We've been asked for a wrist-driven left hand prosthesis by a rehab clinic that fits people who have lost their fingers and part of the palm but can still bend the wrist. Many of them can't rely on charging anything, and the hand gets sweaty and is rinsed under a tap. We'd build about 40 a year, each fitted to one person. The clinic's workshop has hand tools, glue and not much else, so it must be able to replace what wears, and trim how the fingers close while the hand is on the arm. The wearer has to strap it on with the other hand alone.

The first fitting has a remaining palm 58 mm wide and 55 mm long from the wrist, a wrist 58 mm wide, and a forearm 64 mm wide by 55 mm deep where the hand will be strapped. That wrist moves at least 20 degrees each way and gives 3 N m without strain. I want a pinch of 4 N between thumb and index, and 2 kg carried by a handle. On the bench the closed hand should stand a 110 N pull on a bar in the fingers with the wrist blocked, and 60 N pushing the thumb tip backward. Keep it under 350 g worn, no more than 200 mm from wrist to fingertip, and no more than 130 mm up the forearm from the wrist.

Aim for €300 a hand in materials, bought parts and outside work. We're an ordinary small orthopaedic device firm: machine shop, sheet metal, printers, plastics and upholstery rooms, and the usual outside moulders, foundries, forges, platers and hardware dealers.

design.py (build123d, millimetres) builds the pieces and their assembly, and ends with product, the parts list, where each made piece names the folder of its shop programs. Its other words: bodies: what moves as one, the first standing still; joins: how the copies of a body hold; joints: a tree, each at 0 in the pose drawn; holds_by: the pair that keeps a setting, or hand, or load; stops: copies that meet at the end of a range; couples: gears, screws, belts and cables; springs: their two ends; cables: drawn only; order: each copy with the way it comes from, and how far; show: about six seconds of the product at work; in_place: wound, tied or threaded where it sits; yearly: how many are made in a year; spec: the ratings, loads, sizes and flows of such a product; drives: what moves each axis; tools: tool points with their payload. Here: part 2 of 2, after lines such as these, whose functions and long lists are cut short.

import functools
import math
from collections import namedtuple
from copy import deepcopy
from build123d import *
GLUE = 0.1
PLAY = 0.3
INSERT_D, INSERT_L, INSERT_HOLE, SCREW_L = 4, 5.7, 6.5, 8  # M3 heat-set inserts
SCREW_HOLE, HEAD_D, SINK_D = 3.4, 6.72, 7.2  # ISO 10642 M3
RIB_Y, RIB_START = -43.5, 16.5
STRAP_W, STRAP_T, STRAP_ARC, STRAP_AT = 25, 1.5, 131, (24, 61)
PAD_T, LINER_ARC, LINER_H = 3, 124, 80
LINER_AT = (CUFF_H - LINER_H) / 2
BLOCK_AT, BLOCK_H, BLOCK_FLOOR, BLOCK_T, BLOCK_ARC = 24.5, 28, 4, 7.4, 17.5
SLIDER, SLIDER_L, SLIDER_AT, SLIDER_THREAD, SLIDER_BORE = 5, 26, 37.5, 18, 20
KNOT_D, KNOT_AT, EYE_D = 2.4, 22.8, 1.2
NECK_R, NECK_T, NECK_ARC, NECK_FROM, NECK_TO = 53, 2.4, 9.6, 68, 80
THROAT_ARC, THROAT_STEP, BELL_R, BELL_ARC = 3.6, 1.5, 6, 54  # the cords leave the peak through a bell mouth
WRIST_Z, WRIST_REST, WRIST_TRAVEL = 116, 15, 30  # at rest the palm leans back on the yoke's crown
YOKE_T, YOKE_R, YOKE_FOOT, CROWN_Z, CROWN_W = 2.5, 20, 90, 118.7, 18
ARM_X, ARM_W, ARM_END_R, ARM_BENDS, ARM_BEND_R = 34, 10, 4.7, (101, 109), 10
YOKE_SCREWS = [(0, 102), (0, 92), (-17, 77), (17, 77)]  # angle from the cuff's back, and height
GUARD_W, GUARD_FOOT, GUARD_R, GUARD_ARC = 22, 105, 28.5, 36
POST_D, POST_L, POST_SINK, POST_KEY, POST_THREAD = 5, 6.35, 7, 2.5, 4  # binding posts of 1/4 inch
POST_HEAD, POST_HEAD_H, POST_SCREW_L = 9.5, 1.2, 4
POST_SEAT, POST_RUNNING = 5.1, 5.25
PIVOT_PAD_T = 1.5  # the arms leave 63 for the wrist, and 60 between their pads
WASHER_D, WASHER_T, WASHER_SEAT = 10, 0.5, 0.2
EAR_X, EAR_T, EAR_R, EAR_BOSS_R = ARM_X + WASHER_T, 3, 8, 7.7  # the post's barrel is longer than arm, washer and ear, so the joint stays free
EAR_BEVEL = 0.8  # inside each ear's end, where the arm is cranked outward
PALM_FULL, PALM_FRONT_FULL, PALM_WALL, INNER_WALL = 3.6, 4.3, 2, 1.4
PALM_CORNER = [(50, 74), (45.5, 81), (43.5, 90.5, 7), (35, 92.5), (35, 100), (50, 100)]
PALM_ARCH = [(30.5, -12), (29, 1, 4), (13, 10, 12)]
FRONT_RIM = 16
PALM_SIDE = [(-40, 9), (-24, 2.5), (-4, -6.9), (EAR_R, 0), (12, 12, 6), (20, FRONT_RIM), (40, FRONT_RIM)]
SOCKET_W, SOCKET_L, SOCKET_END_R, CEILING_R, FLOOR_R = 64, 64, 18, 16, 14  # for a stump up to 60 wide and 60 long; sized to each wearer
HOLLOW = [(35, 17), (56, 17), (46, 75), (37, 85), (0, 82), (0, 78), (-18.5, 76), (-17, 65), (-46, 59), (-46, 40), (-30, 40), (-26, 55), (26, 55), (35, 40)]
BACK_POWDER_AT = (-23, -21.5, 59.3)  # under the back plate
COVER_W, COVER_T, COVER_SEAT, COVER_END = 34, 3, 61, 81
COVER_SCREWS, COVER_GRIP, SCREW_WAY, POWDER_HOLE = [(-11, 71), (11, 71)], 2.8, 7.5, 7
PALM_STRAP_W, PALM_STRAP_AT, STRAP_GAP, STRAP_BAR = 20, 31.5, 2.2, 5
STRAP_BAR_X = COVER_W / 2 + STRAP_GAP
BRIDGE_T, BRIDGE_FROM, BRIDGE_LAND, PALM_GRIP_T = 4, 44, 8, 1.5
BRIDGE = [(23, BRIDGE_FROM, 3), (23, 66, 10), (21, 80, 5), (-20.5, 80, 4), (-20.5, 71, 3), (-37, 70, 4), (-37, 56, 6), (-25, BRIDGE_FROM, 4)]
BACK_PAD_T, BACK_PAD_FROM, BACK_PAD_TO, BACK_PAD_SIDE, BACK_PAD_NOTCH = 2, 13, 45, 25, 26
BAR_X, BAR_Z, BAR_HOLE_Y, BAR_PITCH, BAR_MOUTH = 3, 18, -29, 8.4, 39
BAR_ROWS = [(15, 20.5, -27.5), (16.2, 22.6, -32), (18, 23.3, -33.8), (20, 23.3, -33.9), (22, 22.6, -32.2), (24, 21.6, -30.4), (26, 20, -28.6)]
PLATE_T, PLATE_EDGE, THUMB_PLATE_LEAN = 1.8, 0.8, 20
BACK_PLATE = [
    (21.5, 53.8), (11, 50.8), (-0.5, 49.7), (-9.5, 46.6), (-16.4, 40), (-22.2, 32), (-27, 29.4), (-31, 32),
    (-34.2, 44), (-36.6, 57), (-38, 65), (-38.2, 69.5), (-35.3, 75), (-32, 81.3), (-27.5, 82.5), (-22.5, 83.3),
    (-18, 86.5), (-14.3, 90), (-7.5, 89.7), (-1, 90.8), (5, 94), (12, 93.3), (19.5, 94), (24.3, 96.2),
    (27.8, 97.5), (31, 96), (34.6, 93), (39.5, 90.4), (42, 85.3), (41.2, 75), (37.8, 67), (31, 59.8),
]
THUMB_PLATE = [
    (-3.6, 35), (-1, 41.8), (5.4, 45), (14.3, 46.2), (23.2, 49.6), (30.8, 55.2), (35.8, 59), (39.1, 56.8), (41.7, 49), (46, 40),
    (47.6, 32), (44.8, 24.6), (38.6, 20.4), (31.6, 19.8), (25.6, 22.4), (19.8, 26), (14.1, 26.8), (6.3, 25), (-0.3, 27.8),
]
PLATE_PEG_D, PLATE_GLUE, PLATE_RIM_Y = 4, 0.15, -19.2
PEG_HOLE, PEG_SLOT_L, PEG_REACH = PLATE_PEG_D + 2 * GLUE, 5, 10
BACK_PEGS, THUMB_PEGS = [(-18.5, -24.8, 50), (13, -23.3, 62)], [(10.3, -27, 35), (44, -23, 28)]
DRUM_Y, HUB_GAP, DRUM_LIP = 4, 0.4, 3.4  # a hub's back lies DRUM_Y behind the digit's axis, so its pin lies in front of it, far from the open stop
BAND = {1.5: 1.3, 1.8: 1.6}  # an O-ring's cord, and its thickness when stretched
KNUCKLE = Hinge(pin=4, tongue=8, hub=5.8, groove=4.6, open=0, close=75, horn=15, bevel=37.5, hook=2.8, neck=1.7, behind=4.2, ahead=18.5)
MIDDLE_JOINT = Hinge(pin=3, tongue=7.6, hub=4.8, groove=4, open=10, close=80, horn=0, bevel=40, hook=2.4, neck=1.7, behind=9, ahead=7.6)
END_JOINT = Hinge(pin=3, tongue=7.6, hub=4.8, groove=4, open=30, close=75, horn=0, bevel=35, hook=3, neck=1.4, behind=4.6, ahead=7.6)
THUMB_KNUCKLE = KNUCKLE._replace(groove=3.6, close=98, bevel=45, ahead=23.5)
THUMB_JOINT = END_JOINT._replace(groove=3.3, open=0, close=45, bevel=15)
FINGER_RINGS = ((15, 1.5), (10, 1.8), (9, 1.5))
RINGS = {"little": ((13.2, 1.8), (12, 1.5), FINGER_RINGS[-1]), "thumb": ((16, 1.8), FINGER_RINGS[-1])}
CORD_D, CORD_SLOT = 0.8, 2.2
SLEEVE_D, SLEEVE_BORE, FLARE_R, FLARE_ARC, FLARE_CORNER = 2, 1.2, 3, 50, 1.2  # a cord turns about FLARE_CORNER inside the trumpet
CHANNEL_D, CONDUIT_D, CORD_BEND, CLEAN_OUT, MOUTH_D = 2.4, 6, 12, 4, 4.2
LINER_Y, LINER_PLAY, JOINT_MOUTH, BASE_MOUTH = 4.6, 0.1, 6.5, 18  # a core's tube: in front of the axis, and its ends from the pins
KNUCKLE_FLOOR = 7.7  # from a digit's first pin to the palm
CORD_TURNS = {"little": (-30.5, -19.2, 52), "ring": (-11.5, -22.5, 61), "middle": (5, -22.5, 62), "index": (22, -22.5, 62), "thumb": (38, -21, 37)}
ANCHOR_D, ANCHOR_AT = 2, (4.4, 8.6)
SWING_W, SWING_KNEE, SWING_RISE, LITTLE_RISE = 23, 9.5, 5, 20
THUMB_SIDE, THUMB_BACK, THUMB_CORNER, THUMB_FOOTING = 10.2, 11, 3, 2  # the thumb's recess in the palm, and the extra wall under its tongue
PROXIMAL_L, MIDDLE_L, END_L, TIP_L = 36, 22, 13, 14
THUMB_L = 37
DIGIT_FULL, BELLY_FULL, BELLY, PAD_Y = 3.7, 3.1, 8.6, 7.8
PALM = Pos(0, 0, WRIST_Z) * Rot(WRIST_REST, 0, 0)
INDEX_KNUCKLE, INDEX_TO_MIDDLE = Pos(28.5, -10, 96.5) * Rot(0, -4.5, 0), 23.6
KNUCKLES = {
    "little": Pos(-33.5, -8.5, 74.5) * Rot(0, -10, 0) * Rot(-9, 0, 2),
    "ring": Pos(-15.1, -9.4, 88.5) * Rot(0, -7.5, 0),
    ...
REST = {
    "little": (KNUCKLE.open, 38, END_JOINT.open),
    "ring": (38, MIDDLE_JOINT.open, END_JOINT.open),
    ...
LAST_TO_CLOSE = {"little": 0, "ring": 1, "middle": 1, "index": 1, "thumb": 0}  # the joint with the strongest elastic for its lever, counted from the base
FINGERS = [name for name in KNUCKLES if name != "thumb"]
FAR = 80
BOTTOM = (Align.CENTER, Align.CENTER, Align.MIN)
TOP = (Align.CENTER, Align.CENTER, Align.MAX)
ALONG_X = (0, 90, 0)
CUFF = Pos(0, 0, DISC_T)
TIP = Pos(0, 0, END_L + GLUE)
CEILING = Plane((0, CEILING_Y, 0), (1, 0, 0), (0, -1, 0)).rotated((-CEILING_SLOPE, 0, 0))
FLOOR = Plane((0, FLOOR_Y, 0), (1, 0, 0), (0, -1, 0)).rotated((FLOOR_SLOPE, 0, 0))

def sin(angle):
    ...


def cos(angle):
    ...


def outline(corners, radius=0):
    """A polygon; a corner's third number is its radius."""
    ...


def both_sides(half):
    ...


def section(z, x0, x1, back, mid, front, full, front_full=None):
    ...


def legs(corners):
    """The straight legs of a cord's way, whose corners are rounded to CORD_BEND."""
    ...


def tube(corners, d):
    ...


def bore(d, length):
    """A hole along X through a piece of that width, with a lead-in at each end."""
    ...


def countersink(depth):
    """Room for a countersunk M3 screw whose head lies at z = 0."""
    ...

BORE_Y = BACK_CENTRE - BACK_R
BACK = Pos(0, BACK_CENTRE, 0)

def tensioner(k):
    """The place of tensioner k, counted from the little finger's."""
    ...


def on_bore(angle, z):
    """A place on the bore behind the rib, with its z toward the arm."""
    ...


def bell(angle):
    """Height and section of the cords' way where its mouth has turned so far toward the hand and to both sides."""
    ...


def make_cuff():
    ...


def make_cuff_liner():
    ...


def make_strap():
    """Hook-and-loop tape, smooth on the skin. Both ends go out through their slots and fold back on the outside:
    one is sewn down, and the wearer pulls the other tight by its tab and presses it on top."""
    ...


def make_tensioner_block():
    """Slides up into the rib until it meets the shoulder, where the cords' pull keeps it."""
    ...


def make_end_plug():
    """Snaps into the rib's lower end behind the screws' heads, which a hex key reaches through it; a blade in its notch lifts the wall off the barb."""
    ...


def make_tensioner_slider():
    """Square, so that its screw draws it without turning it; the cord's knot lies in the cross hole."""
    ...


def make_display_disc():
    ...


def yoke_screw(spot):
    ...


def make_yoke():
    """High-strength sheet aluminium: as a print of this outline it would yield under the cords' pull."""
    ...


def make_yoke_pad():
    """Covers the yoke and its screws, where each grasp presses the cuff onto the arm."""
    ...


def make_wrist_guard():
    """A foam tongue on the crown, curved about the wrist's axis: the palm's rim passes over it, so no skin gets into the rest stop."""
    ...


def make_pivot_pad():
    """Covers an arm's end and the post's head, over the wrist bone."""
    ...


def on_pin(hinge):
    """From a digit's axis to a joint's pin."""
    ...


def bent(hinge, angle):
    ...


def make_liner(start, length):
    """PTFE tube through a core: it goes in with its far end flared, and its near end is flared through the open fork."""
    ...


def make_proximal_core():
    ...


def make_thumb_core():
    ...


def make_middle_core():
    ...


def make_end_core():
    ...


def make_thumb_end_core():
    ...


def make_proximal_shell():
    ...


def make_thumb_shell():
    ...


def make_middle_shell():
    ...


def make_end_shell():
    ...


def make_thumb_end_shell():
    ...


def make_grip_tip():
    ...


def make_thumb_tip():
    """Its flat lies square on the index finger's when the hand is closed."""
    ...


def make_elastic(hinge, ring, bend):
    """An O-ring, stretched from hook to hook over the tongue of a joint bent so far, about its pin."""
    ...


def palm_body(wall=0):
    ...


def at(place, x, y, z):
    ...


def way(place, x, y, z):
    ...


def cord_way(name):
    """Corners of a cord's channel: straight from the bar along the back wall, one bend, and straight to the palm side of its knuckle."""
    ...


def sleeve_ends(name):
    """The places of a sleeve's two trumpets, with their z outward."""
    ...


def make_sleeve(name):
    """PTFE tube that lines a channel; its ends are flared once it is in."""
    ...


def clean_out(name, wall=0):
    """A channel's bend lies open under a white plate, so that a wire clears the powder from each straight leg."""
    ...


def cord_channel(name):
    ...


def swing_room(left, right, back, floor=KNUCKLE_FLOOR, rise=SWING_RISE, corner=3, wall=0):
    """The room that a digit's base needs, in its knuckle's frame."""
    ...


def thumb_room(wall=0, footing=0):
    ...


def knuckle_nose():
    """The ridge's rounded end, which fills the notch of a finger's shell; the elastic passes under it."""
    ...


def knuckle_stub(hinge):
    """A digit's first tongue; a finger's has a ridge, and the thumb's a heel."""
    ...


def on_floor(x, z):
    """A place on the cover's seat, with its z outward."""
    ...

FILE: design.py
def stump_room(wall=0):
    """The socket: smooth, rounded, and nowhere wider than at its mouth."""
    half, end = SOCKET_W / 2 + wall, SOCKET_L + wall
    ceiling, floor = CEILING.offset(wall), FLOOR.offset(-wall)
    with BuildPart() as room:
        with BuildSketch(Plane.XZ):
            add(outline(both_sides([(half, -12), (half, end, SOCKET_END_R + wall)])))
        extrude(amount=FAR, both=True)
        split(bisect_by=ceiling, keep=Keep.BOTTOM)
        split(bisect_by=floor, keep=Keep.TOP)
        for side, radius in ((0, CEILING_R), (-1, FLOOR_R)):
            fillet(room.faces().sort_by(Axis.Y)[side].edges().sort_by(Axis.Z)[1:], radius + wall)
    return room.part


def palm_hollow():
    """The room between socket and skin, which saves weight; the channels and the inserts' bosses lie in it."""
    with BuildPart() as room:
        add(palm_body(PALM_WALL))
        with BuildSketch(Plane.XZ):
            add(outline(HOLLOW))
        extrude(amount=FAR, both=True, mode=Mode.INTERSECT)
        split(bisect_by=FLOOR.offset(PALM_WALL), keep=Keep.TOP)
        add([tube(cord_way(name), CONDUIT_D) for name in KNUCKLES], mode=Mode.SUBTRACT)
        add([clean_out(name, INNER_WALL) for name in KNUCKLES], mode=Mode.SUBTRACT)
        add(stump_room(INNER_WALL), mode=Mode.SUBTRACT)
        add(thumb_room(PALM_WALL + 0.5, THUMB_FOOTING), mode=Mode.SUBTRACT)
        with Locations(*[on_floor(*spot) for spot in COVER_SCREWS]):
            Cylinder(INSERT_D + 0.5, INSERT_HOLE + 1.2, align=TOP, mode=Mode.SUBTRACT)
    return room.solids().sort_by(SortBy.VOLUME)[-1]


def arm_pocket():
    """Room for the yoke's arms, the washers and the screws' heads."""
    with BuildPart() as pocket:
        with BuildSketch(Plane.YZ):
            Circle(ARM_W / 2 + 0.8)
            add(outline([(-12, -12), (12, -12), (12, 0), (-9, 0)]))
        extrude(amount=EAR_X - WASHER_SEAT, both=True)
        # Below its washer each ear is bevelled clear of the arm's crank
        with BuildSketch(Plane.XZ):
            add(outline(both_sides([(EAR_X - WASHER_SEAT + EAR_BEVEL, -EAR_R), (EAR_X - WASHER_SEAT, -WASHER_D / 2)])))
        extrude(amount=2 * EAR_R, both=True)
        Cylinder(WASHER_D / 2, 2 * EAR_X, rotation=ALONG_X)
        with GridLocations(2 * (EAR_X + EAR_T) + 4, 0, 2, 1):
            Cylinder(POST_HEAD / 2 + 0.5, 4, rotation=ALONG_X)
    return pocket.part


def pegs(feet):
    with BuildPart() as part:
        with Locations(*[Pos(*foot) * Rot(90, 0, 0) for foot in feet]):
            Cylinder(PLATE_PEG_D / 2, PEG_REACH, align=BOTTOM)
    return part.part


def peg_holes(feet):
    """A round hole locates a plate by its near peg; the far peg lies in a slot that points at that hole, and only keeps the plate from turning."""
    near, far = (Vector(x, y + PLAY, z) for x, y, z in feet)
    along, out = (far.X - near.X, 0, far.Z - near.Z), (0, -1, 0)
    with BuildPart() as holes:
        with BuildSketch(Plane(near, along, out)):
            Circle(PEG_HOLE / 2)
        with BuildSketch(Plane(far, along, out)):
            SlotOverall(PEG_SLOT_L, PEG_HOLE)
        extrude(amount=PEG_REACH)
    return holes.part


def palm_bridge():
    """A cushion across the window: the stump presses the cover against its inside, and the fingers close on its outside."""
    with BuildPart() as bridge:
        with BuildSketch(FLOOR.offset(PALM_WALL)):
            add(outline(BRIDGE))
        extrude(amount=-PALM_WALL - COVER_T - BRIDGE_T)
        fillet(bridge.faces().filter_by(FLOOR).sort_by(Axis.Y)[-1].edges(), 1)
    return bridge.part


def make_palm_shell():
    half = SWING_W / 2
    with BuildPart() as palm:
        add(palm_body())
        add(Solid.make_loft([section(z, BAR_X - w, BAR_X + w, back, -24, -22, 6) for z, w, back in BAR_ROWS]))
        # The bar is a hood, whose ends reach down beside the cords
        with BuildSketch(Plane.YZ.offset(BAR_X)):
            add(outline([(-40, 11), (BAR_HOLE_Y - 0.6, 11), (BAR_HOLE_Y + 1.2, BAR_Z), (-40, BAR_Z)]))
        extrude(amount=BAR_MOUTH / 2, both=True, mode=Mode.SUBTRACT)
        # Rear edge: an arch over the wrist, with an ear at each side; the corner beside the index is rounded
        with BuildSketch(Plane.YZ):
            add(outline([*PALM_SIDE, (40, -20), (-40, -20)]))
            Circle(EAR_R, mode=Mode.SUBTRACT)
        extrude(amount=FAR, both=True, mode=Mode.SUBTRACT)
        with BuildSketch(Plane.XZ):
            add(outline(both_sides(PALM_ARCH)))
            add(outline(PALM_CORNER))
        extrude(amount=FAR, both=True, mode=Mode.SUBTRACT)
        with Locations(PALM.inverse() * Pos(0, BORE_Y, CROWN_Z)):
            Box(CROWN_W + 2, 16, 5, align=TOP, mode=Mode.SUBTRACT)  # the flat that rests on the yoke's crown
        with BuildSketch():
            add(outline(both_sides([(EAR_X + EAR_T, 0), (EAR_X + EAR_T, EAR_BOSS_R, 2)])))
        revolve(axis=Axis.X)
        split(bisect_by=FLOOR.offset(-COVER_T), keep=Keep.TOP)
        add(palm_bridge())
        add(stump_room(), mode=Mode.SUBTRACT)
        with Locations(Rot(-WRIST_REST, 0, 0)):
            Box(GUARD_W + 2, GUARD_R + 0.5, GUARD_R, align=(Align.CENTER, Align.MAX, Align.MIN), mode=Mode.SUBTRACT)  # room for the wrist guard
        add(arm_pocket(), mode=Mode.SUBTRACT)
        with GridLocations(2 * EAR_X + EAR_T, 0, 2, 1):
            add(bore(POST_RUNNING, EAR_T), mode=Mode.SUBTRACT)
        # Knuckles: a tongue in each digit's swing room
        rooms = {"little": (30, half - 0.5, 30, KNUCKLE_FLOOR, LITTLE_RISE), "ring": (30, half, 30), "middle": (half + 4, 60, 30)}
        add([thumb_room(), *(KNUCKLES[name] * swing_room(*sizes) for name, sizes in rooms.items())], mode=Mode.SUBTRACT)
        stub = knuckle_stub(KNUCKLE) + knuckle_nose()
        add([KNUCKLES[name] * deepcopy(stub) for name in FINGERS])
        add(KNUCKLES["thumb"] * knuckle_stub(THUMB_KNUCKLE))
        add(palm_hollow(), mode=Mode.SUBTRACT)
        # The powder's way out of the hollow under the little finger
        with BuildSketch(Plane(BACK_POWDER_AT, z_dir=(0, -1, 0))):
            Circle(POWDER_HOLE / 2)
        extrude(amount=FAR, mode=Mode.SUBTRACT)
        add([cord_channel(name) for name in KNUCKLES], mode=Mode.SUBTRACT)
        # The plates' peg holes; the cover's seat and window, the strap's slots, the powder's way out and the inserts
        add([peg_holes(feet) for feet in (BACK_PEGS, THUMB_PEGS)], mode=Mode.SUBTRACT)
        with BuildSketch(FLOOR):
            offset(cover_outline(BRIDGE_FROM + BRIDGE_LAND), PLAY)
        extrude(amount=-COVER_T - PLAY, mode=Mode.SUBTRACT)
        with BuildSketch(FLOOR.offset(PAD_T)):
            add(outline(both_sides([(STRAP_BAR_X, 0), (STRAP_BAR_X, COVER_SEAT, 3)])))
        extrude(amount=-PAD_T - COVER_T, mode=Mode.SUBTRACT)
        with BuildSketch(FLOOR.offset(PAD_T)):
            with Locations((0, PALM_STRAP_AT)), GridLocations(2 * (STRAP_BAR_X + STRAP_BAR) + STRAP_GAP, 0, 2, 1):
                RectangleRounded(STRAP_GAP, PALM_STRAP_W + 2, 0.8)
            with Locations((0, COVER_SCREWS[0][1])):
                Circle(POWDER_HOLE / 2)
        extrude(amount=-12, mode=Mode.SUBTRACT)
        with Locations(on_floor(0, PALM_STRAP_AT)):
            Box(2 * (STRAP_BAR_X + STRAP_BAR) + STRAP_GAP, PALM_STRAP_W + 2, PAD_T, align=TOP, mode=Mode.SUBTRACT)
        with Locations(*[on_floor(*spot) for spot in COVER_SCREWS]):
            Cylinder(INSERT_D / 2, INSERT_HOLE, align=TOP, mode=Mode.SUBTRACT)
            Cylinder(SCREW_WAY / 2, 10, align=BOTTOM, mode=Mode.SUBTRACT)
    return palm.part


def plate(corners, feet, lean=0):
    """A plate that follows the back of the palm, with two pegs under it; its rim leans with the face that it lies on."""
    with BuildPart() as part:
        with BuildSketch(Plane.XZ.offset(12)):
            with BuildLine():
                Spline(*corners, periodic=True)
            make_face()
        extrude(amount=FAR, dir=(sin(lean), -cos(lean), 0))
        add(Pos(0, -PLATE_T / 2, 0) * palm_body(-PLATE_T / 2), mode=Mode.INTERSECT)
        fillet(part.faces().sort_by(Axis.Y)[0].edges(), PLATE_EDGE)
        add(palm_body(-PLATE_GLUE) - pegs(feet), mode=Mode.SUBTRACT)
        split(bisect_by=Plane.XZ.offset(-PLATE_RIM_Y), keep=Keep.TOP)  # no feather edge at the palm's sides
    return part.part


def make_back_plate():
    return plate(BACK_PLATE, BACK_PEGS)


def make_thumb_plate():
    return plate(THUMB_PLATE, THUMB_PEGS, THUMB_PLATE_LEAN)


def cover_screw(spot):
    return on_floor(*spot) * Pos(0, 0, COVER_GRIP)


def cover_outline(start=FRONT_RIM, end=COVER_END):
    return outline(both_sides([(COVER_W / 2, start), (COVER_W / 2, end)]), 5)


def make_palm_cover():
    """Slides in under the palm's bridge, which takes the stump's push; two screws keep it there. Its free end is a tongue that the palm strap draws onto the stump."""
    with BuildPart() as cover:
        with BuildSketch():
            add(cover_outline())
        extrude(amount=-COVER_T)
        fillet(cover.edges().group_by(Axis.Z)[0], 0.8)
        with Locations(*[FLOOR.location.inverse() * cover_screw(spot) for spot in COVER_SCREWS]):
            add(countersink(COVER_GRIP + 1), mode=Mode.SUBTRACT)
    return cover.part


def make_palm_grip():
    """Rubber on the palm's bridge, against which the fingers press what they grasp."""
    with BuildPart() as grip:
        with BuildSketch():
            offset(outline(BRIDGE), -1)
            with Locations(*COVER_SCREWS):
                Circle(SCREW_WAY / 2, mode=Mode.SUBTRACT)
        extrude(amount=PALM_GRIP_T)
    return grip.part


def make_palm_pad():
    with BuildPart() as pad:
        with BuildSketch():
            add(cover_outline(FRONT_RIM - 1, COVER_SEAT - 0.5))
        extrude(amount=PAD_T)
    return pad.part


def make_back_pad():
    """Lines the socket's back and both sides; the wrist guard lies back into its notch."""
    half, r = SOCKET_W / 2 - GLUE, CEILING_R - GLUE
    with BuildPart() as pad:
        with BuildSketch(Plane.XZ.offset(-BACK_PAD_TO)):
            add(outline(both_sides([(half, -BACK_PAD_SIDE), (half, 0, r)])))
            add(outline(both_sides([(half - BACK_PAD_T, -FAR), (half - BACK_PAD_T, -BACK_PAD_T, r - BACK_PAD_T)])), mode=Mode.SUBTRACT)
        extrude(amount=BACK_PAD_TO - BACK_PAD_FROM)
        with BuildSketch():
            add(back_pad_notch())
        extrude(amount=-BACK_PAD_T, mode=Mode.SUBTRACT)
    return pad.part


def back_pad_notch():
    return outline(both_sides([(GUARD_W / 2 + 1, 0), (GUARD_W / 2 + 1, BACK_PAD_NOTCH, 6)]))


def make_palm_strap():
    """Runs from under one bar over the cover's tongue to under the other. Both ends come out through their slots and fold back on the outside:
    one is sewn down, and the wearer pulls the other tight by its tab."""
    edge, bar, slot = COVER_W / 2 + PLAY, STRAP_BAR_X - GLUE, STRAP_BAR_X + STRAP_BAR + GLUE
    under, run, tail = -GLUE - STRAP_T, COVER_T + STRAP_T, COVER_T + 2 * STRAP_T
    loop = [(edge, COVER_T), (edge, under, 1.5), (slot + STRAP_T, under, 1.5), (slot + STRAP_T, run, 1.5), (edge, tail)]
    tab = [(-9, tail), (-9, run), (-3, run), (-11, tail + 2.5), (-10.3, tail + 2.5 + STRAP_T), (-2.5, tail)]
    with BuildPart() as strap:
        with BuildSketch():
            add(outline([*both_sides(loop[::-1]), *tab]))
            for side in (1, -1):
                add(outline([(side * x, y) for x, y in ((bar, -GLUE), (slot, -GLUE), (slot, COVER_T + GLUE), (bar, run - 0.4))][::side]), mode=Mode.SUBTRACT)
        extrude(amount=PALM_STRAP_W / 2, both=True)
    return strap.part


# ---- Bought parts

def turned(corners):
    with BuildPart() as part:
        with BuildSketch(Plane.XZ):
            add(outline(corners))
        revolve(axis=Axis.Z)
    return part.part


def make_dowel(d, length):
    c = d / 10
    return turned([(0, 0), (d / 2 - c, 0), (d / 2, c), (d / 2, length - c), (d / 2 - c, length), (0, length)])


def with_socket(screw, top, across, depth):
    with BuildPart() as part:
        add(screw)
        with BuildSketch(Plane.XY.offset(top)):
            RegularPolygon(across / 2, 6, major_radius=False)
        extrude(amount=-depth, mode=Mode.SUBTRACT)
    return part.part


def make_cap_screw(length):
    return with_socket(turned([(0, -length), (1.15, -length), (1.5, 0.35 - length), (1.5, 0), (2.75, 0), (2.75, 2.7), (2.5, 3), (0, 3)]), 3, 2.5, 1.6)


def make_countersunk_screw(length):
    return with_socket(turned([(0, -length), (1.2, -length), (1.5, 0.3 - length), (1.5, 1.5 - HEAD_D / 2), (HEAD_D / 2, 0), (0, 0)]), 0, 2, 1.3)


def make_insert():
    return turned([(1.5, 0), (INSERT_D / 2, 0), (INSERT_D / 2, -INSERT_L), (1.5, -INSERT_L)])


def make_washer():
    return turned([(2.65, 0), (WASHER_D / 2, 0), (WASHER_D / 2, WASHER_T), (2.65, WASHER_T)])


POST_DOME = [(POST_HEAD / 2, 0), (POST_HEAD / 2, 0.6, 0.4), (POST_HEAD / 4, POST_HEAD_H, 6), (0, POST_HEAD_H)]


def make_binding_post():
    """Its countersunk head lies flush in the arm, and a hex key holds it while the screw is tightened."""
    bottom = POST_SCREW_L + 0.6 - POST_L
    barrel = turned([
        (0, bottom), (POST_THREAD / 2, bottom), (POST_THREAD / 2, -POST_L), (POST_D / 2 - 0.2, -POST_L), (POST_D / 2, 0.2 - POST_L),
        (POST_D / 2, (POST_D - POST_SINK) / 2), (POST_SINK / 2, 0), (0, 0),
    ])
    return with_socket(barrel, 0, POST_KEY, POST_L)


def make_binding_screw():
    with BuildPart() as screw:
        add(turned([(0, -POST_SCREW_L), (POST_THREAD / 2 - 0.4, -POST_SCREW_L), (POST_THREAD / 2, 0.4 - POST_SCREW_L), (POST_THREAD / 2, 0), *POST_DOME]))
        with Locations((0, 0, POST_HEAD_H)), PolarLocations(0, 2, angular_range=180):
            Box(3.6, 0.8, 2, mode=Mode.SUBTRACT)
    return screw.part


# ---- Places

CORD_Y = LINER_Y + (SLEEVE_BORE - CORD_D) / 2  # a taut cord lies on the palm side of its tube

def chain(name, pose=REST):
    """A digit's joints from its base out: name, segment, hinge, frames before and after the bend, where its core's tube begins, and its elastic."""
    links = [("knuckle", "proximal", KNUCKLE, PROXIMAL_L, BASE_MOUTH), ("middle joint", "middle", MIDDLE_JOINT, MIDDLE_L, JOINT_MOUTH), ("end joint", "end", END_JOINT, END_L, None)]
    if name == "thumb":
        links = [("base", "proximal", THUMB_KNUCKLE, THUMB_L, BASE_MOUTH), ("end joint", "end", THUMB_JOINT, END_L, None)]
    before, parent, out = PALM * KNUCKLES[name], "palm", []
    for (joint, segment, hinge, length, mouth), rest, ring in zip(links, pose[name], RINGS.get(name, FINGER_RINGS)):
        after = before * bent(hinge, rest)
        out.append(dict(
            digit=name, name=f"{name} {joint}", segment=segment, on=parent, body=f"{name} {segment}",
            hinge=hinge, before=before, after=after, length=length, mouth=mouth, rest=rest, ring=ring,
        ))
        before, parent = after * Pos(0, 0, length), f"{name} {segment}"
    return out


def cuff_mouth(name):
    """Where a cord turns in the cuff's bell mouth."""
    k = list(KNUCKLES).index(name)
    return at(CUFF * BACK * Rot(0, 0, (k - 2) * THROAT_STEP), 0, (NECK_T - CORD_D) / 2 - NECK_R, bell(BELL_ARC / 3)[0])


def sleeve_corners(name):
    """Where a cord turns in its sleeve's two trumpets."""
    return [at(place, 0, 0, -FLARE_CORNER) for place in sleeve_ends(name)]


def wrist_span(name, angle):
    """A cord's length across the wrist bent so far."""
    return (at(PALM * Rot(-angle, 0, 0), *sleeve_corners(name)[0]) - cuff_mouth(name)).length


def joint_span(j, angle):
    """A cord's length across a digit's joint bent so far."""
    start, end = Vector(0, CORD_Y, -JOINT_MOUTH - FLARE_CORNER), ANCHOR_AT
    if j["on"] == "palm":
        start = at(KNUCKLES[j["digit"]].inverse(), *sleeve_corners(j["digit"])[1])
    if j["mouth"]:
        end = CORD_Y, j["mouth"] + FLARE_CORNER
    return (at(bent(j["hinge"], angle), 0, *end) - start).length


def closed(name):
    """A digit's bends at the end of the wrist's travel: all joints but one are on their stops, and that one takes the rest of the cord."""
    joints = chain(name)
    last = joints[LAST_TO_CLOSE[name]]
    drawn = wrist_span(name, WRIST_TRAVEL) - wrist_span(name, 0)
    span = sum(joint_span(j, j["rest"]) for j in joints) - drawn - sum(joint_span(j, j["hinge"].close) for j in joints if j is not last)
    tenths = min(range(10 * last["hinge"].close), key=lambda k: abs(joint_span(last, k / 10) - span))
    return [tenths / 10 if j is last else j["hinge"].close for j in joints]


CLOSED = {name: closed(name) for name in KNUCKLES}
JOINTS = [dict(joint, closed=bend) for name in KNUCKLES for joint, bend in zip(chain(name), CLOSED[name])]
PROXIMALS, MIDDLES, ENDS = ([j for j in JOINTS if j["segment"] == segment] for segment in ("proximal", "middle", "end"))
THUMB_BASE, THUMB_END = PROXIMALS[-1], ENDS[-1]
NARROW = [*MIDDLES, *ENDS[:-1]]
SPRUNG = {
    "Knuckle elastic": PROXIMALS[1:-1], "Middle elastic": MIDDLES[1:], "End elastic": ENDS[:-1],
    "Little knuckle elastic": PROXIMALS[:1], "Little middle elastic": MIDDLES[:1], "Thumb base elastic": [THUMB_BASE], "Thumb end elastic": [THUMB_END],
}
KNUCKLE_PIN_L, JOINT_PIN_L, THUMB_PIN_L, ANCHOR_L = 16, 15, 18, 12
WRIST_SIDES = [Pos(0, 0, WRIST_Z) * Rot(0, side, 0) for side in (90, -90)]


def across(place, length):
    return place * Rot(*ALONG_X) * Pos(0, 0, -length / 2)


if __name__ == "__main__":
    proximal_core, middle_core, end_core = make_proximal_core(), make_middle_core(), make_end_core()
    proximal_shell, middle_shell, end_shell, grip_tip = make_proximal_shell(), make_middle_shell(), make_end_shell(), make_grip_tip()
    knuckle_pin, joint_pin, anchor = make_dowel(KNUCKLE.pin, KNUCKLE_PIN_L), make_dowel(MIDDLE_JOINT.pin, JOINT_PIN_L), make_dowel(ANCHOR_D, ANCHOR_L)
    proximal_liner, middle_liner = make_liner(BASE_MOUTH, PROXIMAL_L), make_liner(JOINT_MOUTH, MIDDLE_L)
    elastic = {piece: make_elastic(j["hinge"], j["ring"], j["rest"]) for piece, (j, *_) in SPRUNG.items()}
    slider, tension_screw, insert, strap = make_tensioner_slider(), make_cap_screw(25), make_insert(), make_strap()
    screw, post, post_screw, washer, pivot_pad = make_countersunk_screw(SCREW_L), make_binding_post(), make_binding_screw(), make_washer(), make_pivot_pad()
    assembly = Compound(children=[
        Pos(0, 0, 0) * make_display_disc(),  # Display disc-1
        CUFF * make_cuff(),  # Cuff-1
        CUFF * Pos(0, 0, LINER_AT) * make_cuff_liner(),  # Cuff liner-1
        *[CUFF * Pos(0, 0, z) * strap for z in STRAP_AT],  # Strap
        CUFF * Pos(0, 0, BLOCK_AT) * make_tensioner_block(),  # Tensioner block-1
        CUFF * Pos(0, 0, RIB_START) * make_end_plug(),  # End plug-1
        *[CUFF * tensioner(k) * Pos(0, 0, SLIDER_AT) * slider for k in range(5)],  # Tensioner slider
        *[CUFF * tensioner(k) * Pos(0, 0, BLOCK_AT) * Rot(180, 0, 0) * tension_screw for k in range(5)],  # Tensioner screw
        Pos(0, 0, 0) * make_yoke(),  # Yoke-1
        *[on_bore(*spot) * Pos(0, 0, -GLUE) * insert for spot in YOKE_SCREWS],  # Insert
        *[yoke_screw(spot) * screw for spot in YOKE_SCREWS],  # Screw
        BACK * make_yoke_pad(),  # Yoke pad-1
        Pos(0, 0, WRIST_Z) * make_wrist_guard(),  # Wrist guard-1
        *[side * Pos(0, 0, ARM_X - YOKE_T) * Rot(180, 0, 0) * post for side in WRIST_SIDES],  # Binding post
        *[side * Pos(0, 0, ARM_X - YOKE_T + POST_L) * post_screw for side in WRIST_SIDES],  # Binding screw
        *[side * Pos(0, 0, EAR_X - WASHER_T) * washer for side in WRIST_SIDES],  # Wrist washer
        *[side * Pos(0, 0, ARM_X - YOKE_T - PIVOT_PAD_T) * pivot_pad for side in WRIST_SIDES],  # Pivot pad
        PALM * make_palm_shell(),  # Palm shell-1
        PALM * make_sleeve("little"),  # Little sleeve-1
        PALM * make_sleeve("ring"),  # Ring sleeve-1
        PALM * make_sleeve("middle"),  # Middle sleeve-1
        PALM * make_sleeve("index"),  # Index sleeve-1
        PALM * make_sleeve("thumb"),  # Thumb sleeve-1
        PALM * make_back_plate(),  # Back plate-1
        PALM * make_thumb_plate(),  # Thumb plate-1
        PALM * FLOOR.location * make_palm_cover(),  # Palm cover-1
        *[PALM * on_floor(*spot) * insert for spot in COVER_SCREWS],  # Insert
        *[PALM * cover_screw(spot) * screw for spot in COVER_SCREWS],  # Screw
        PALM * FLOOR.location * make_palm_pad(),  # Palm pad-1
        PALM * FLOOR.offset(-COVER_T - BRIDGE_T - PALM_GRIP_T).location * make_palm_grip(),  # Palm grip-1
        PALM * on_floor(0, PALM_STRAP_AT) * Rot(90, 0, 0) * make_palm_strap(),  # Palm strap-1
        PALM * CEILING.offset(-GLUE).location * make_back_pad(),  # Back pad-1
        *[j["after"] * proximal_core for j in PROXIMALS[:-1]],  # Proximal core
        *[j["after"] * proximal_shell for j in PROXIMALS[:-1]],  # Proximal shell
        *[j["after"] * middle_core for j in MIDDLES],  # Middle core
        *[j["after"] * middle_shell for j in MIDDLES],  # Middle shell
        *[j["after"] * end_core for j in ENDS[:-1]],  # End core
        *[j["after"] * end_shell for j in ENDS[:-1]],  # End shell
        *[j["after"] * TIP * grip_tip for j in ENDS[:-1]],  # Grip tip
        THUMB_BASE["after"] * make_thumb_core(),  # Thumb core-1
        THUMB_BASE["after"] * make_thumb_shell(),  # Thumb shell-1
        THUMB_END["after"] * make_thumb_end_core(),  # Thumb end core-1
        THUMB_END["after"] * make_thumb_end_shell(),  # Thumb end shell-1
        THUMB_END["after"] * TIP * make_thumb_tip(),  # Thumb tip-1
        *[across(j["after"] * Pos(0, *ANCHOR_AT), ANCHOR_L) * anchor for j in ENDS],  # Anchor dowel
        *[across(j["after"] * on_pin(j["hinge"]), KNUCKLE_PIN_L) * knuckle_pin for j in PROXIMALS],  # Knuckle pin
        *[across(j["after"] * on_pin(j["hinge"]), JOINT_PIN_L) * joint_pin for j in NARROW],  # Joint pin
        across(THUMB_END["after"] * on_pin(THUMB_JOINT), THUMB_PIN_L) * make_dowel(THUMB_JOINT.pin, THUMB_PIN_L),  # Thumb pin-1
        *[j["after"] * proximal_liner for j in PROXIMALS[:-1]],  # Proximal liner
        *[j["after"] * middle_liner for j in MIDDLES],  # Middle liner
        THUMB_BASE["after"] * make_liner(BASE_MOUTH, THUMB_L),  # Thumb liner-1
        *[j["before"] * on_pin(j["hinge"]) * elastic["Knuckle elastic"] for j in SPRUNG["Knuckle elastic"]],  # Knuckle elastic
        *[j["before"] * on_pin(j["hinge"]) * elastic["Middle elastic"] for j in SPRUNG["Middle elastic"]],  # Middle elastic
        *[j["before"] * on_pin(j["hinge"]) * elastic["End elastic"] for j in SPRUNG["End elastic"]],  # End elastic
        *[j["before"] * on_pin(j["hinge"]) * elastic["Little knuckle elastic"] for j in SPRUNG["Little knuckle elastic"]],  # Little knuckle elastic
        *[j["before"] * on_pin(j["hinge"]) * elastic["Little middle elastic"] for j in SPRUNG["Little middle elastic"]],  # Little middle elastic
        *[j["before"] * on_pin(j["hinge"]) * elastic["Thumb base elastic"] for j in SPRUNG["Thumb base elastic"]],  # Thumb base elastic
        *[j["before"] * on_pin(j["hinge"]) * elastic["Thumb end elastic"] for j in SPRUNG["Thumb end elastic"]],  # Thumb end elastic
    ])


def copy_of(piece, joint, joints):
    return f"{piece}-{joints.index(joint) + 1}"


def copies(piece, count, first=1):
    return [f"{piece}-{k}" for k in range(first, first + count)]


for group in (PROXIMALS, MIDDLES, ENDS):
    for j in group:
        j["core"], j["shell"] = (copy_of(f"{j['segment'].capitalize()} {kind}", j, group) for kind in ("core", "shell"))
        j["pin"] = copy_of("Joint pin", j, NARROW) if j in NARROW else copy_of("Knuckle pin", j, group)
        j["extras"] = [copy_of(piece, j, group) for piece in (("Anchor dowel", "Grip tip") if group is ENDS else (f"{j['segment'].capitalize()} liner",))]
        j["elastic"] = next(copy_of(piece, j, joints) for piece, joints in SPRUNG.items() if j in joints)
THUMB_BASE.update(core="Thumb core-1", shell="Thumb shell-1", extras=["Thumb liner-1"])
THUMB_END.update(core="Thumb end core-1", shell="Thumb end shell-1", pin="Thumb pin-1", extras=["Anchor dowel-5", "Thumb tip-1"])
CORES = {"palm": "Palm shell-1", **{j["body"]: j["core"] for j in JOINTS}}


def cord(k, name):
    """From the knot in its slider, over the wrist, through palm and cores to the dowel in the fingertip."""
    up = Vector(0, 0, 1)
    knot, eye = (at(CUFF * tensioner(k), 0, 0, SLIDER_AT + z) for z in (KNOT_AT, SLIDER_L + 1))
    neck = at(CUFF * BACK * Rot(0, 0, (k - 2) * THROAT_STEP * NECK_ARC / THROAT_ARC), 0, -NECK_R, NECK_TO)
    first, last = sleeve_corners(name)
    (bar, before, along), (after, knuckle, out) = [(at(PALM, *a), at(PALM, *b), way(PALM, *d)) for a, b, d in legs([first, CORD_TURNS[name], last])]
    mouth = cuff_mouth(name)
    rise, span = (mouth - neck).normalized(), (bar - mouth).normalized()
    lead = (at(chain(name)[0]["after"], 0, CORD_Y, BASE_MOUTH + FLARE_CORNER) - knuckle).normalized()
    points = [["cuff", p, d] for p, d in ((knot, up), (eye, up), (neck, rise), (mouth - rise, rise), (mouth, span))]
    points += [["palm", p, d] for p, d in ((bar, span), (bar + along, along), (before, along), (after, out), (knuckle - out, out), (knuckle, lead))]
    for j in JOINTS:
        if j["digit"] == name:
            spots = [(CORD_Y, j["mouth"] + FLARE_CORNER), (CORD_Y, j["length"] - JOINT_MOUTH - FLARE_CORNER)] if j["mouth"] else [ANCHOR_AT]
            points += [[j["body"], at(j["after"], 0, *spot), way(j["after"], 0, 0, 1)] for spot in spots]
    return {"d": CORD_D, "finish": "#d8d8d0 plastic", "through": points}


def put(copy, direction, travel):
    return {"put": [copy], "from": direction, "travel": travel}


def pinned(j):
    """A joint's pin, then its elastic; the middle knuckle's pin is pushed through the index tongue, which lies in line."""
    side = way(j["after"], 1 if j["digit"] in ("index", "middle") else -1, 0, 0)
    pin = put(j["pin"], side, 17 + 3 * (j is THUMB_END) + INDEX_TO_MIDDLE * (j["name"] == "middle knuckle"))
    if j["hinge"] is KNUCKLE:
        return [pin, {"put": [j["elastic"]], "in_place": "threaded"}]
    return [pin, put(j["elastic"], way(j["before"] * Rot(-j["rest"] / 2, 0, 0), 0, -1, 0), 10)]


def lined(j):
    return [{"put": [j["core"]]}, {"put": j["extras"], "in_place": "threaded"}]


def digit_steps(name):
    """A digit is built aside and then pinned to the palm; a finger's first shell and both of the thumb's follow later."""
    base, *outer = [j for j in JOINTS if j["digit"] == name]
    end = outer[-1]
    steps = lined(base)
    for j in outer[:-1]:
        steps += [{"group": j["body"], "steps": lined(j)}, put(f"@{j['body']}", way(j["after"], 0, 0, 1), 15), *pinned(j)]
    steps += [put(end["core"], way(end["after"], 0, 0, 1), 15), *pinned(end)]
    steps += [put(end["extras"][0], way(end["after"], 1, 0, 0), 17), *(put(j["shell"], way(j["after"], 0, -1, 0), 16) for j in reversed(outer) if j is not THUMB_END)]
    steps += [put(end["extras"][1], way(end["after"], 0, 0, 1), 8)]
    return [{"group": name, "steps": steps}, put(f"@{name}", way(base["after"], 0, 0, 1), 15), *pinned(base)]


def travel(j):
    return [j["hinge"].open - j["rest"], j["hinge"].close - j["rest"]]


def hooked(j):
    y = -DRUM_Y - BAND[j["ring"][1]] / 2
    return {"copy": j["elastic"], "from": [j["on"], at(j["before"], 0, y, -j["hinge"].behind)], "to": [j["body"], at(j["after"], 0, y, j["hinge"].ahead)]}


def made(names, material, finish):
    return {name: {"folder": name.lower().replace(" ", "_"), "material": material, "finish": finish} for name in names}


def thread(male, d, pitch, start, end):
    return [{"male": male, "d": d, "pitch": pitch, "from": [0, 0, start], "to": [0, 0, end]}]


WHITE, BLACK, STAINLESS = "#f0f0e8 plastic", "#26262a plastic", "stainless steel"
BINDING = {"material": "stainless steel 304", "finish": "blackened steel"}
COVER_OUT, BACK_OUT = way(PALM * on_floor(0, 0), 0, 0, 1), way(PALM, 0, -1, 0)
SLIDERS, TENSION_SCREWS = copies("Tensioner slider", 5), copies("Tensioner screw", 5)
YOKE_INSERTS, YOKE_BOLTS = (copies(piece, len(YOKE_SCREWS)) for piece in ("Insert", "Screw"))
COVER_INSERTS, COVER_BOLTS = (copies(piece, len(COVER_SCREWS), len(YOKE_SCREWS) + 1) for piece in ("Insert", "Screw"))
YOKE_WAYS = [way(on_bore(*spot), 0, 0, 1) for spot in YOKE_SCREWS]
SLEEVES = [f"{name.capitalize()} sleeve" for name in KNUCKLES]

product = {
    "name": "Wrist-driven hand prosthesis",
    "yearly": 40,
    "pieces": {
        **made(("Cuff", "Tensioner block", "End plug", "Back plate", "Thumb plate", "Proximal shell", "Thumb shell", "Middle shell", "End shell", "Thumb end shell"), "PETG", WHITE),
        **made(("Palm cover", "Proximal core", "Middle core", "End core", "Thumb core", "Thumb end core"), "PETG", BLACK),
        **made(("Palm shell",), "PA12", BLACK),
        **made(("Yoke",), "aluminium 7075-T6", "#26262a anodised aluminium"),
        **made(("Cuff liner", "Palm pad", "Back pad", "Yoke pad", "Wrist guard", "Pivot pad"), "foam", "#3c3c3c foam"),
        **made(("Palm grip",), "rubber NBR", "black rubber"),
        **made(("Grip tip", "Thumb tip"), "rubber NBR", "#6a6a6c rubber"),
        **made(("Display disc",), "acrylic", WHITE),
        "Tensioner slider": {"folder": "tensioner_slider", "material": "aluminium 6061-T6", "finish": "aluminium", "threads": thread(False, 3, 0.5, 0, SLIDER_THREAD)},
        "Strap": {"bought": "hook-and-loop tape 25 mm", "material": "fabric", "finish": "black fabric", "grams": 2},
        "Palm strap": {"bought": "hook-and-loop tape 20 mm", "material": "fabric", "finish": "black fabric", "grams": 1.5},
        **{piece: {"bought": f"PTFE tube {SLEEVE_D} x {SLEEVE_BORE}, cut for the {name} cord", "material": "PTFE", "finish": "black plastic"} for piece, name in zip(SLEEVES, KNUCKLES)},
        **{f"{core} liner": {"bought": f"PTFE tube {SLEEVE_D} x {SLEEVE_BORE}, cut for a {core.lower()} core", "material": "PTFE", "finish": "black plastic"} for core in ("Proximal", "Middle", "Thumb")},
        "Tensioner screw": {"bought": "ISO4762 M3x25 with nylon locking patch", "finish": STAINLESS},
        "Screw": {"bought": f"ISO10642 M3x{SCREW_L} with nylon locking patch", "finish": STAINLESS},
        "Insert": {"bought": f"INSERT M3x{INSERT_L}"},
        "Binding post": {"bought": f"binding post barrel {POST_D} x {POST_L}, M4, countersunk, hex socket", **BINDING, "threads": thread(False, POST_THREAD, 0.7, -POST_L, POST_SCREW_L + 0.6 - POST_L)},
        "Binding screw": {"bought": f"binding post screw M4 x {POST_SCREW_L} with nylon locking patch", **BINDING, "threads": thread(True, POST_THREAD, 0.7, 0, -POST_SCREW_L)},
        "Wrist washer": {"bought": f"shim washer 5.3 x {WASHER_D} x {WASHER_T}, nylon", "material": "PA6", "finish": "black plastic"},
        "Thumb pin": {"bought": f"ISO2338 {THUMB_JOINT.pin}x{THUMB_PIN_L}", "finish": STAINLESS},
        "Knuckle pin": {"bought": f"ISO2338 {KNUCKLE.pin}x{KNUCKLE_PIN_L}", "finish": STAINLESS},
        "Joint pin": {"bought": f"ISO2338 {MIDDLE_JOINT.pin}x{JOINT_PIN_L}", "finish": STAINLESS},
        "Anchor dowel": {"bought": f"ISO2338 {ANCHOR_D}x{ANCHOR_L}", "finish": STAINLESS},
        # Each ring is drawn as it lies, stretched and square in section
        **{
            piece: {"bought": f"EPDM elastic ring {j['ring'][0]} x {j['ring'][1]}, 70 Shore A, as it lies at {j['rest']} degrees", "material": "rubber EPDM", "finish": "black rubber"}
            for piece, (j, *_) in SPRUNG.items()
        },
    },
    "bodies": {
        "cuff": ["Cuff-1"],
        "palm": [
            "Palm shell-1", "Back plate-1", "Thumb plate-1", "Palm cover-1", "Palm pad-1", "Palm grip-1", "Palm strap-1", "Back pad-1",
            *(f"{piece}-1" for piece in SLEEVES), *COVER_INSERTS, *COVER_BOLTS, *copies("Wrist washer", 2),
        ],
        **{j["body"]: [j["core"], j["shell"], j["pin"], *j["extras"], j["elastic"]] for j in JOINTS},
    },
    "joins": [
        ["Cuff-1", "Display disc-1", "rests"], ["Cuff liner-1", "Cuff-1", "glue"], ["End plug-1", "Cuff-1", "snap"],
        # The inserts are knurled and melted in
        *[[copy, "Cuff-1", "press"] for copy in YOKE_INSERTS],
        *[[copy, "Palm shell-1", "press"] for copy in COVER_INSERTS],
        *[[piece, "Palm shell-1", "glue"] for piece in ("Back plate-1", "Thumb plate-1", "Back pad-1", "Palm grip-1")],
        ["Palm pad-1", "Palm cover-1", "glue"],
        *[[piece, "Yoke-1", "glue"] for piece in ("Yoke pad-1", "Wrist guard-1", *copies("Pivot pad", 2))],
        *[[j["shell"], j["core"], "snap"] for j in JOINTS],
        *[[piece, j["core"], "glue"] for j in ENDS for piece in j["extras"]],
    ],
    "joints": [
        {"name": "wrist", "type": "hinge", "on": "cuff", "moves": "palm", "at": [0, 0, WRIST_Z], "axis": [-1, 0, 0], "range": [0, WRIST_TRAVEL], "holds_by": "hand"},
        *[{"name": j["name"], "type": "hinge", "on": j["on"], "moves": j["body"], "at": (j["after"] * on_pin(j["hinge"])).position, "axis": way(j["after"], -1, 0, 0), "range": travel(j)} for j in JOINTS],
    ],
    # Bending the wrist ends when thumb and index press on each other
    "stops": [
        {"joint": "wrist", "at": 0, "between": ["Palm shell-1", "Yoke-1"]},
        {"joint": "wrist", "at": WRIST_TRAVEL, "between": ["Thumb tip-1", "Grip tip-4"]},
        *[{"joint": j["name"], "at": end, "between": [j["core"], CORES[j["on"]]]} for j in JOINTS for end in travel(j)],
    ],
    # 30 degrees of wrist draw 14.8 (thumb) to 17.5 mm of cord, and each digit takes just that: thumb and index then meet flat on flat, and the other
    # three tips stand 3 to 5 mm off the palm's grip, so a handle stops them first. A digit's joints close one after the other; mean ratios here
    "couples": [{"follows": j["name"], "drive": "wrist", "ratio": (j["closed"] - j["rest"]) / WRIST_TRAVEL, "cable": True} for j in JOINTS],
    # The cord pull that moves a joint rises in steps, whichever way the hand is held: knuckle 1.6 to 2.7 N, end joint 3.2 to 3.6, middle joint 5.3 to 5.7.
    # The little finger curls first (2.2 to 2.8, then 3.2 to 3.6, knuckle 4.4), and so does the thumb (2.7 to 3.3, base 4.8 to 6).
    # The rings rest at 18 to 32% of stretch and reach 41 to 58% in the closed hand; a knuckle's gives 20 N mm at rest, against 8 of a finger's weight
    "springs": [hooked(j) for j in JOINTS],
    "drives": [],
    # No supply rail, motor or sensor: the wearer's wrist draws five braided cords of 445 N, each knotted in its slider and tied round its dowel last
    "cables": [cord(k, name) for k, name in enumerate(KNUCKLES)],
    # The payload hangs by a handle in the hooked fingers, and asks about 2 N m of the wrist; friction alone holds 0.5 kg
    "tools": [{"on": "Palm shell-1", "at": at(PALM, 0, 20, 80), "payload_kg": 2}],
    "order": [
        {"put": ["Cuff-1"]},
        *[put(copy, inward, 8) for copy, inward in zip(YOKE_INSERTS, YOKE_WAYS)],
        {"group": "tensioner", "steps": [{"put": ["Tensioner block-1"]}, {"put": SLIDERS, "from": [0, 0, 1], "travel": 20}, *(put(copy, [0, 0, -1], 26) for copy in TENSION_SCREWS)]},
        put("@tensioner", [0, 0, -1], 65),
        put("End plug-1", [0, 0, -1], 22),
        put("Yoke-1", [0, 1, 0], 8),
        *[put(copy, inward, 12) for copy, inward in zip(YOKE_BOLTS, YOKE_WAYS)],
        put("Yoke pad-1", [0, 1, 0], 8),
        {"group": "hand", "steps": [
            {"put": ["Palm shell-1"]},
            {"put": COVER_INSERTS, "from": COVER_OUT, "travel": 15},
            {"put": [f"{piece}-1" for piece in SLEEVES], "in_place": "threaded"},
            put("Back pad-1", way(PALM * CEILING.location, 0, -1, 0), 60),
            *[step for name in ("middle", "ring", "little", "index", "thumb") for step in digit_steps(name)],
            *[put(j["shell"], way(j["after"], 0, -1, 0), 16) for j in PROXIMALS[:-1]],
            {"put": ["Thumb shell-1"], "path": [way(THUMB_BASE["after"], *move) for move in ((0, -1, 0), (0, -0.3, 9), (0, -13, 13))]},
            put("Thumb end shell-1", way(THUMB_END["after"], 0, -1, 0), 16),
            {"group": "cover", "steps": [{"put": ["Palm cover-1"]}, put("Palm pad-1", -COVER_OUT, 5)]},
            put("@cover", way(PALM * FLOOR.location, 0, -1, 0), 70),
            {"put": COVER_BOLTS, "from": COVER_OUT, "travel": 15},
            put("Palm grip-1", COVER_OUT, 5),
            {"put": ["Back plate-1", "Thumb plate-1"], "from": BACK_OUT, "travel": 12},
            *[put(f"Wrist washer-{k}", [inward, 0, 0], 6) for k, inward in ((1, -1), (2, 1))],
        ]},
        put("@hand", [0, 0, 1], 25),
        *[step for k, side in ((1, 1), (2, -1)) for step in (put(f"Binding post-{k}", [-side, 0, 0], 10), put(f"Binding screw-{k}", [side, 0, 0], 7))],
        *[put(f"Pivot pad-{k}", [inward, 0, 0], 4) for k, inward in ((1, -1), (2, 1))],
        put("Wrist guard-1", [0, 1, 0], 8),
        put("Cuff liner-1", [0, 0, -1], 85),
        {"put": [*copies("Strap", 2), "Palm strap-1"], "in_place": "threaded"},
        put("Display disc-1", [0, 0, -1], 5),
    ],
    "show": [{"move": {"wrist": share * WRIST_TRAVEL}, "seconds": seconds} for share, seconds in ((1, 1.5), (0, 1.5), (0.6, 1), (1, 1), (0, 1))],
    "spec": {
        "grams": 260 + 25,
        # The stump's push for 3 N m at the wrist, a backward push on the thumb's tip, and a proof pull of 110 N on a bar in the fingers with the wrist blocked; worn, the hand lets such a pull go
        "loads": [
            {"on": "Palm cover-1", "newtons": 60, "way": COVER_OUT, "at": at(PALM * on_floor(0, 50), 0, 0, 0)},
            {"on": "Thumb tip-1", "newtons": 60, "way": way(THUMB_END["after"], 0, -1, 0), "at": at(THUMB_END["after"] * TIP, 0, PAD_Y, TIP_L / 2)},
            {"on": "Palm shell-1", "newtons": 110, "way": way(PALM, 0, 0, 1), "at": (PALM * KNUCKLES["middle"]).position},
            *[{"on": j["core"], "newtons": 110 / len(FINGERS), "way": way(PALM, 0, 0, 1)} for j in MIDDLES],
        ],
        "work": [{"drive": "wrist", "by": "hand", "out": "index knuckle", "travel": CLOSED["index"][0] - REST["index"][0], "newtons": 300}],
    },
}
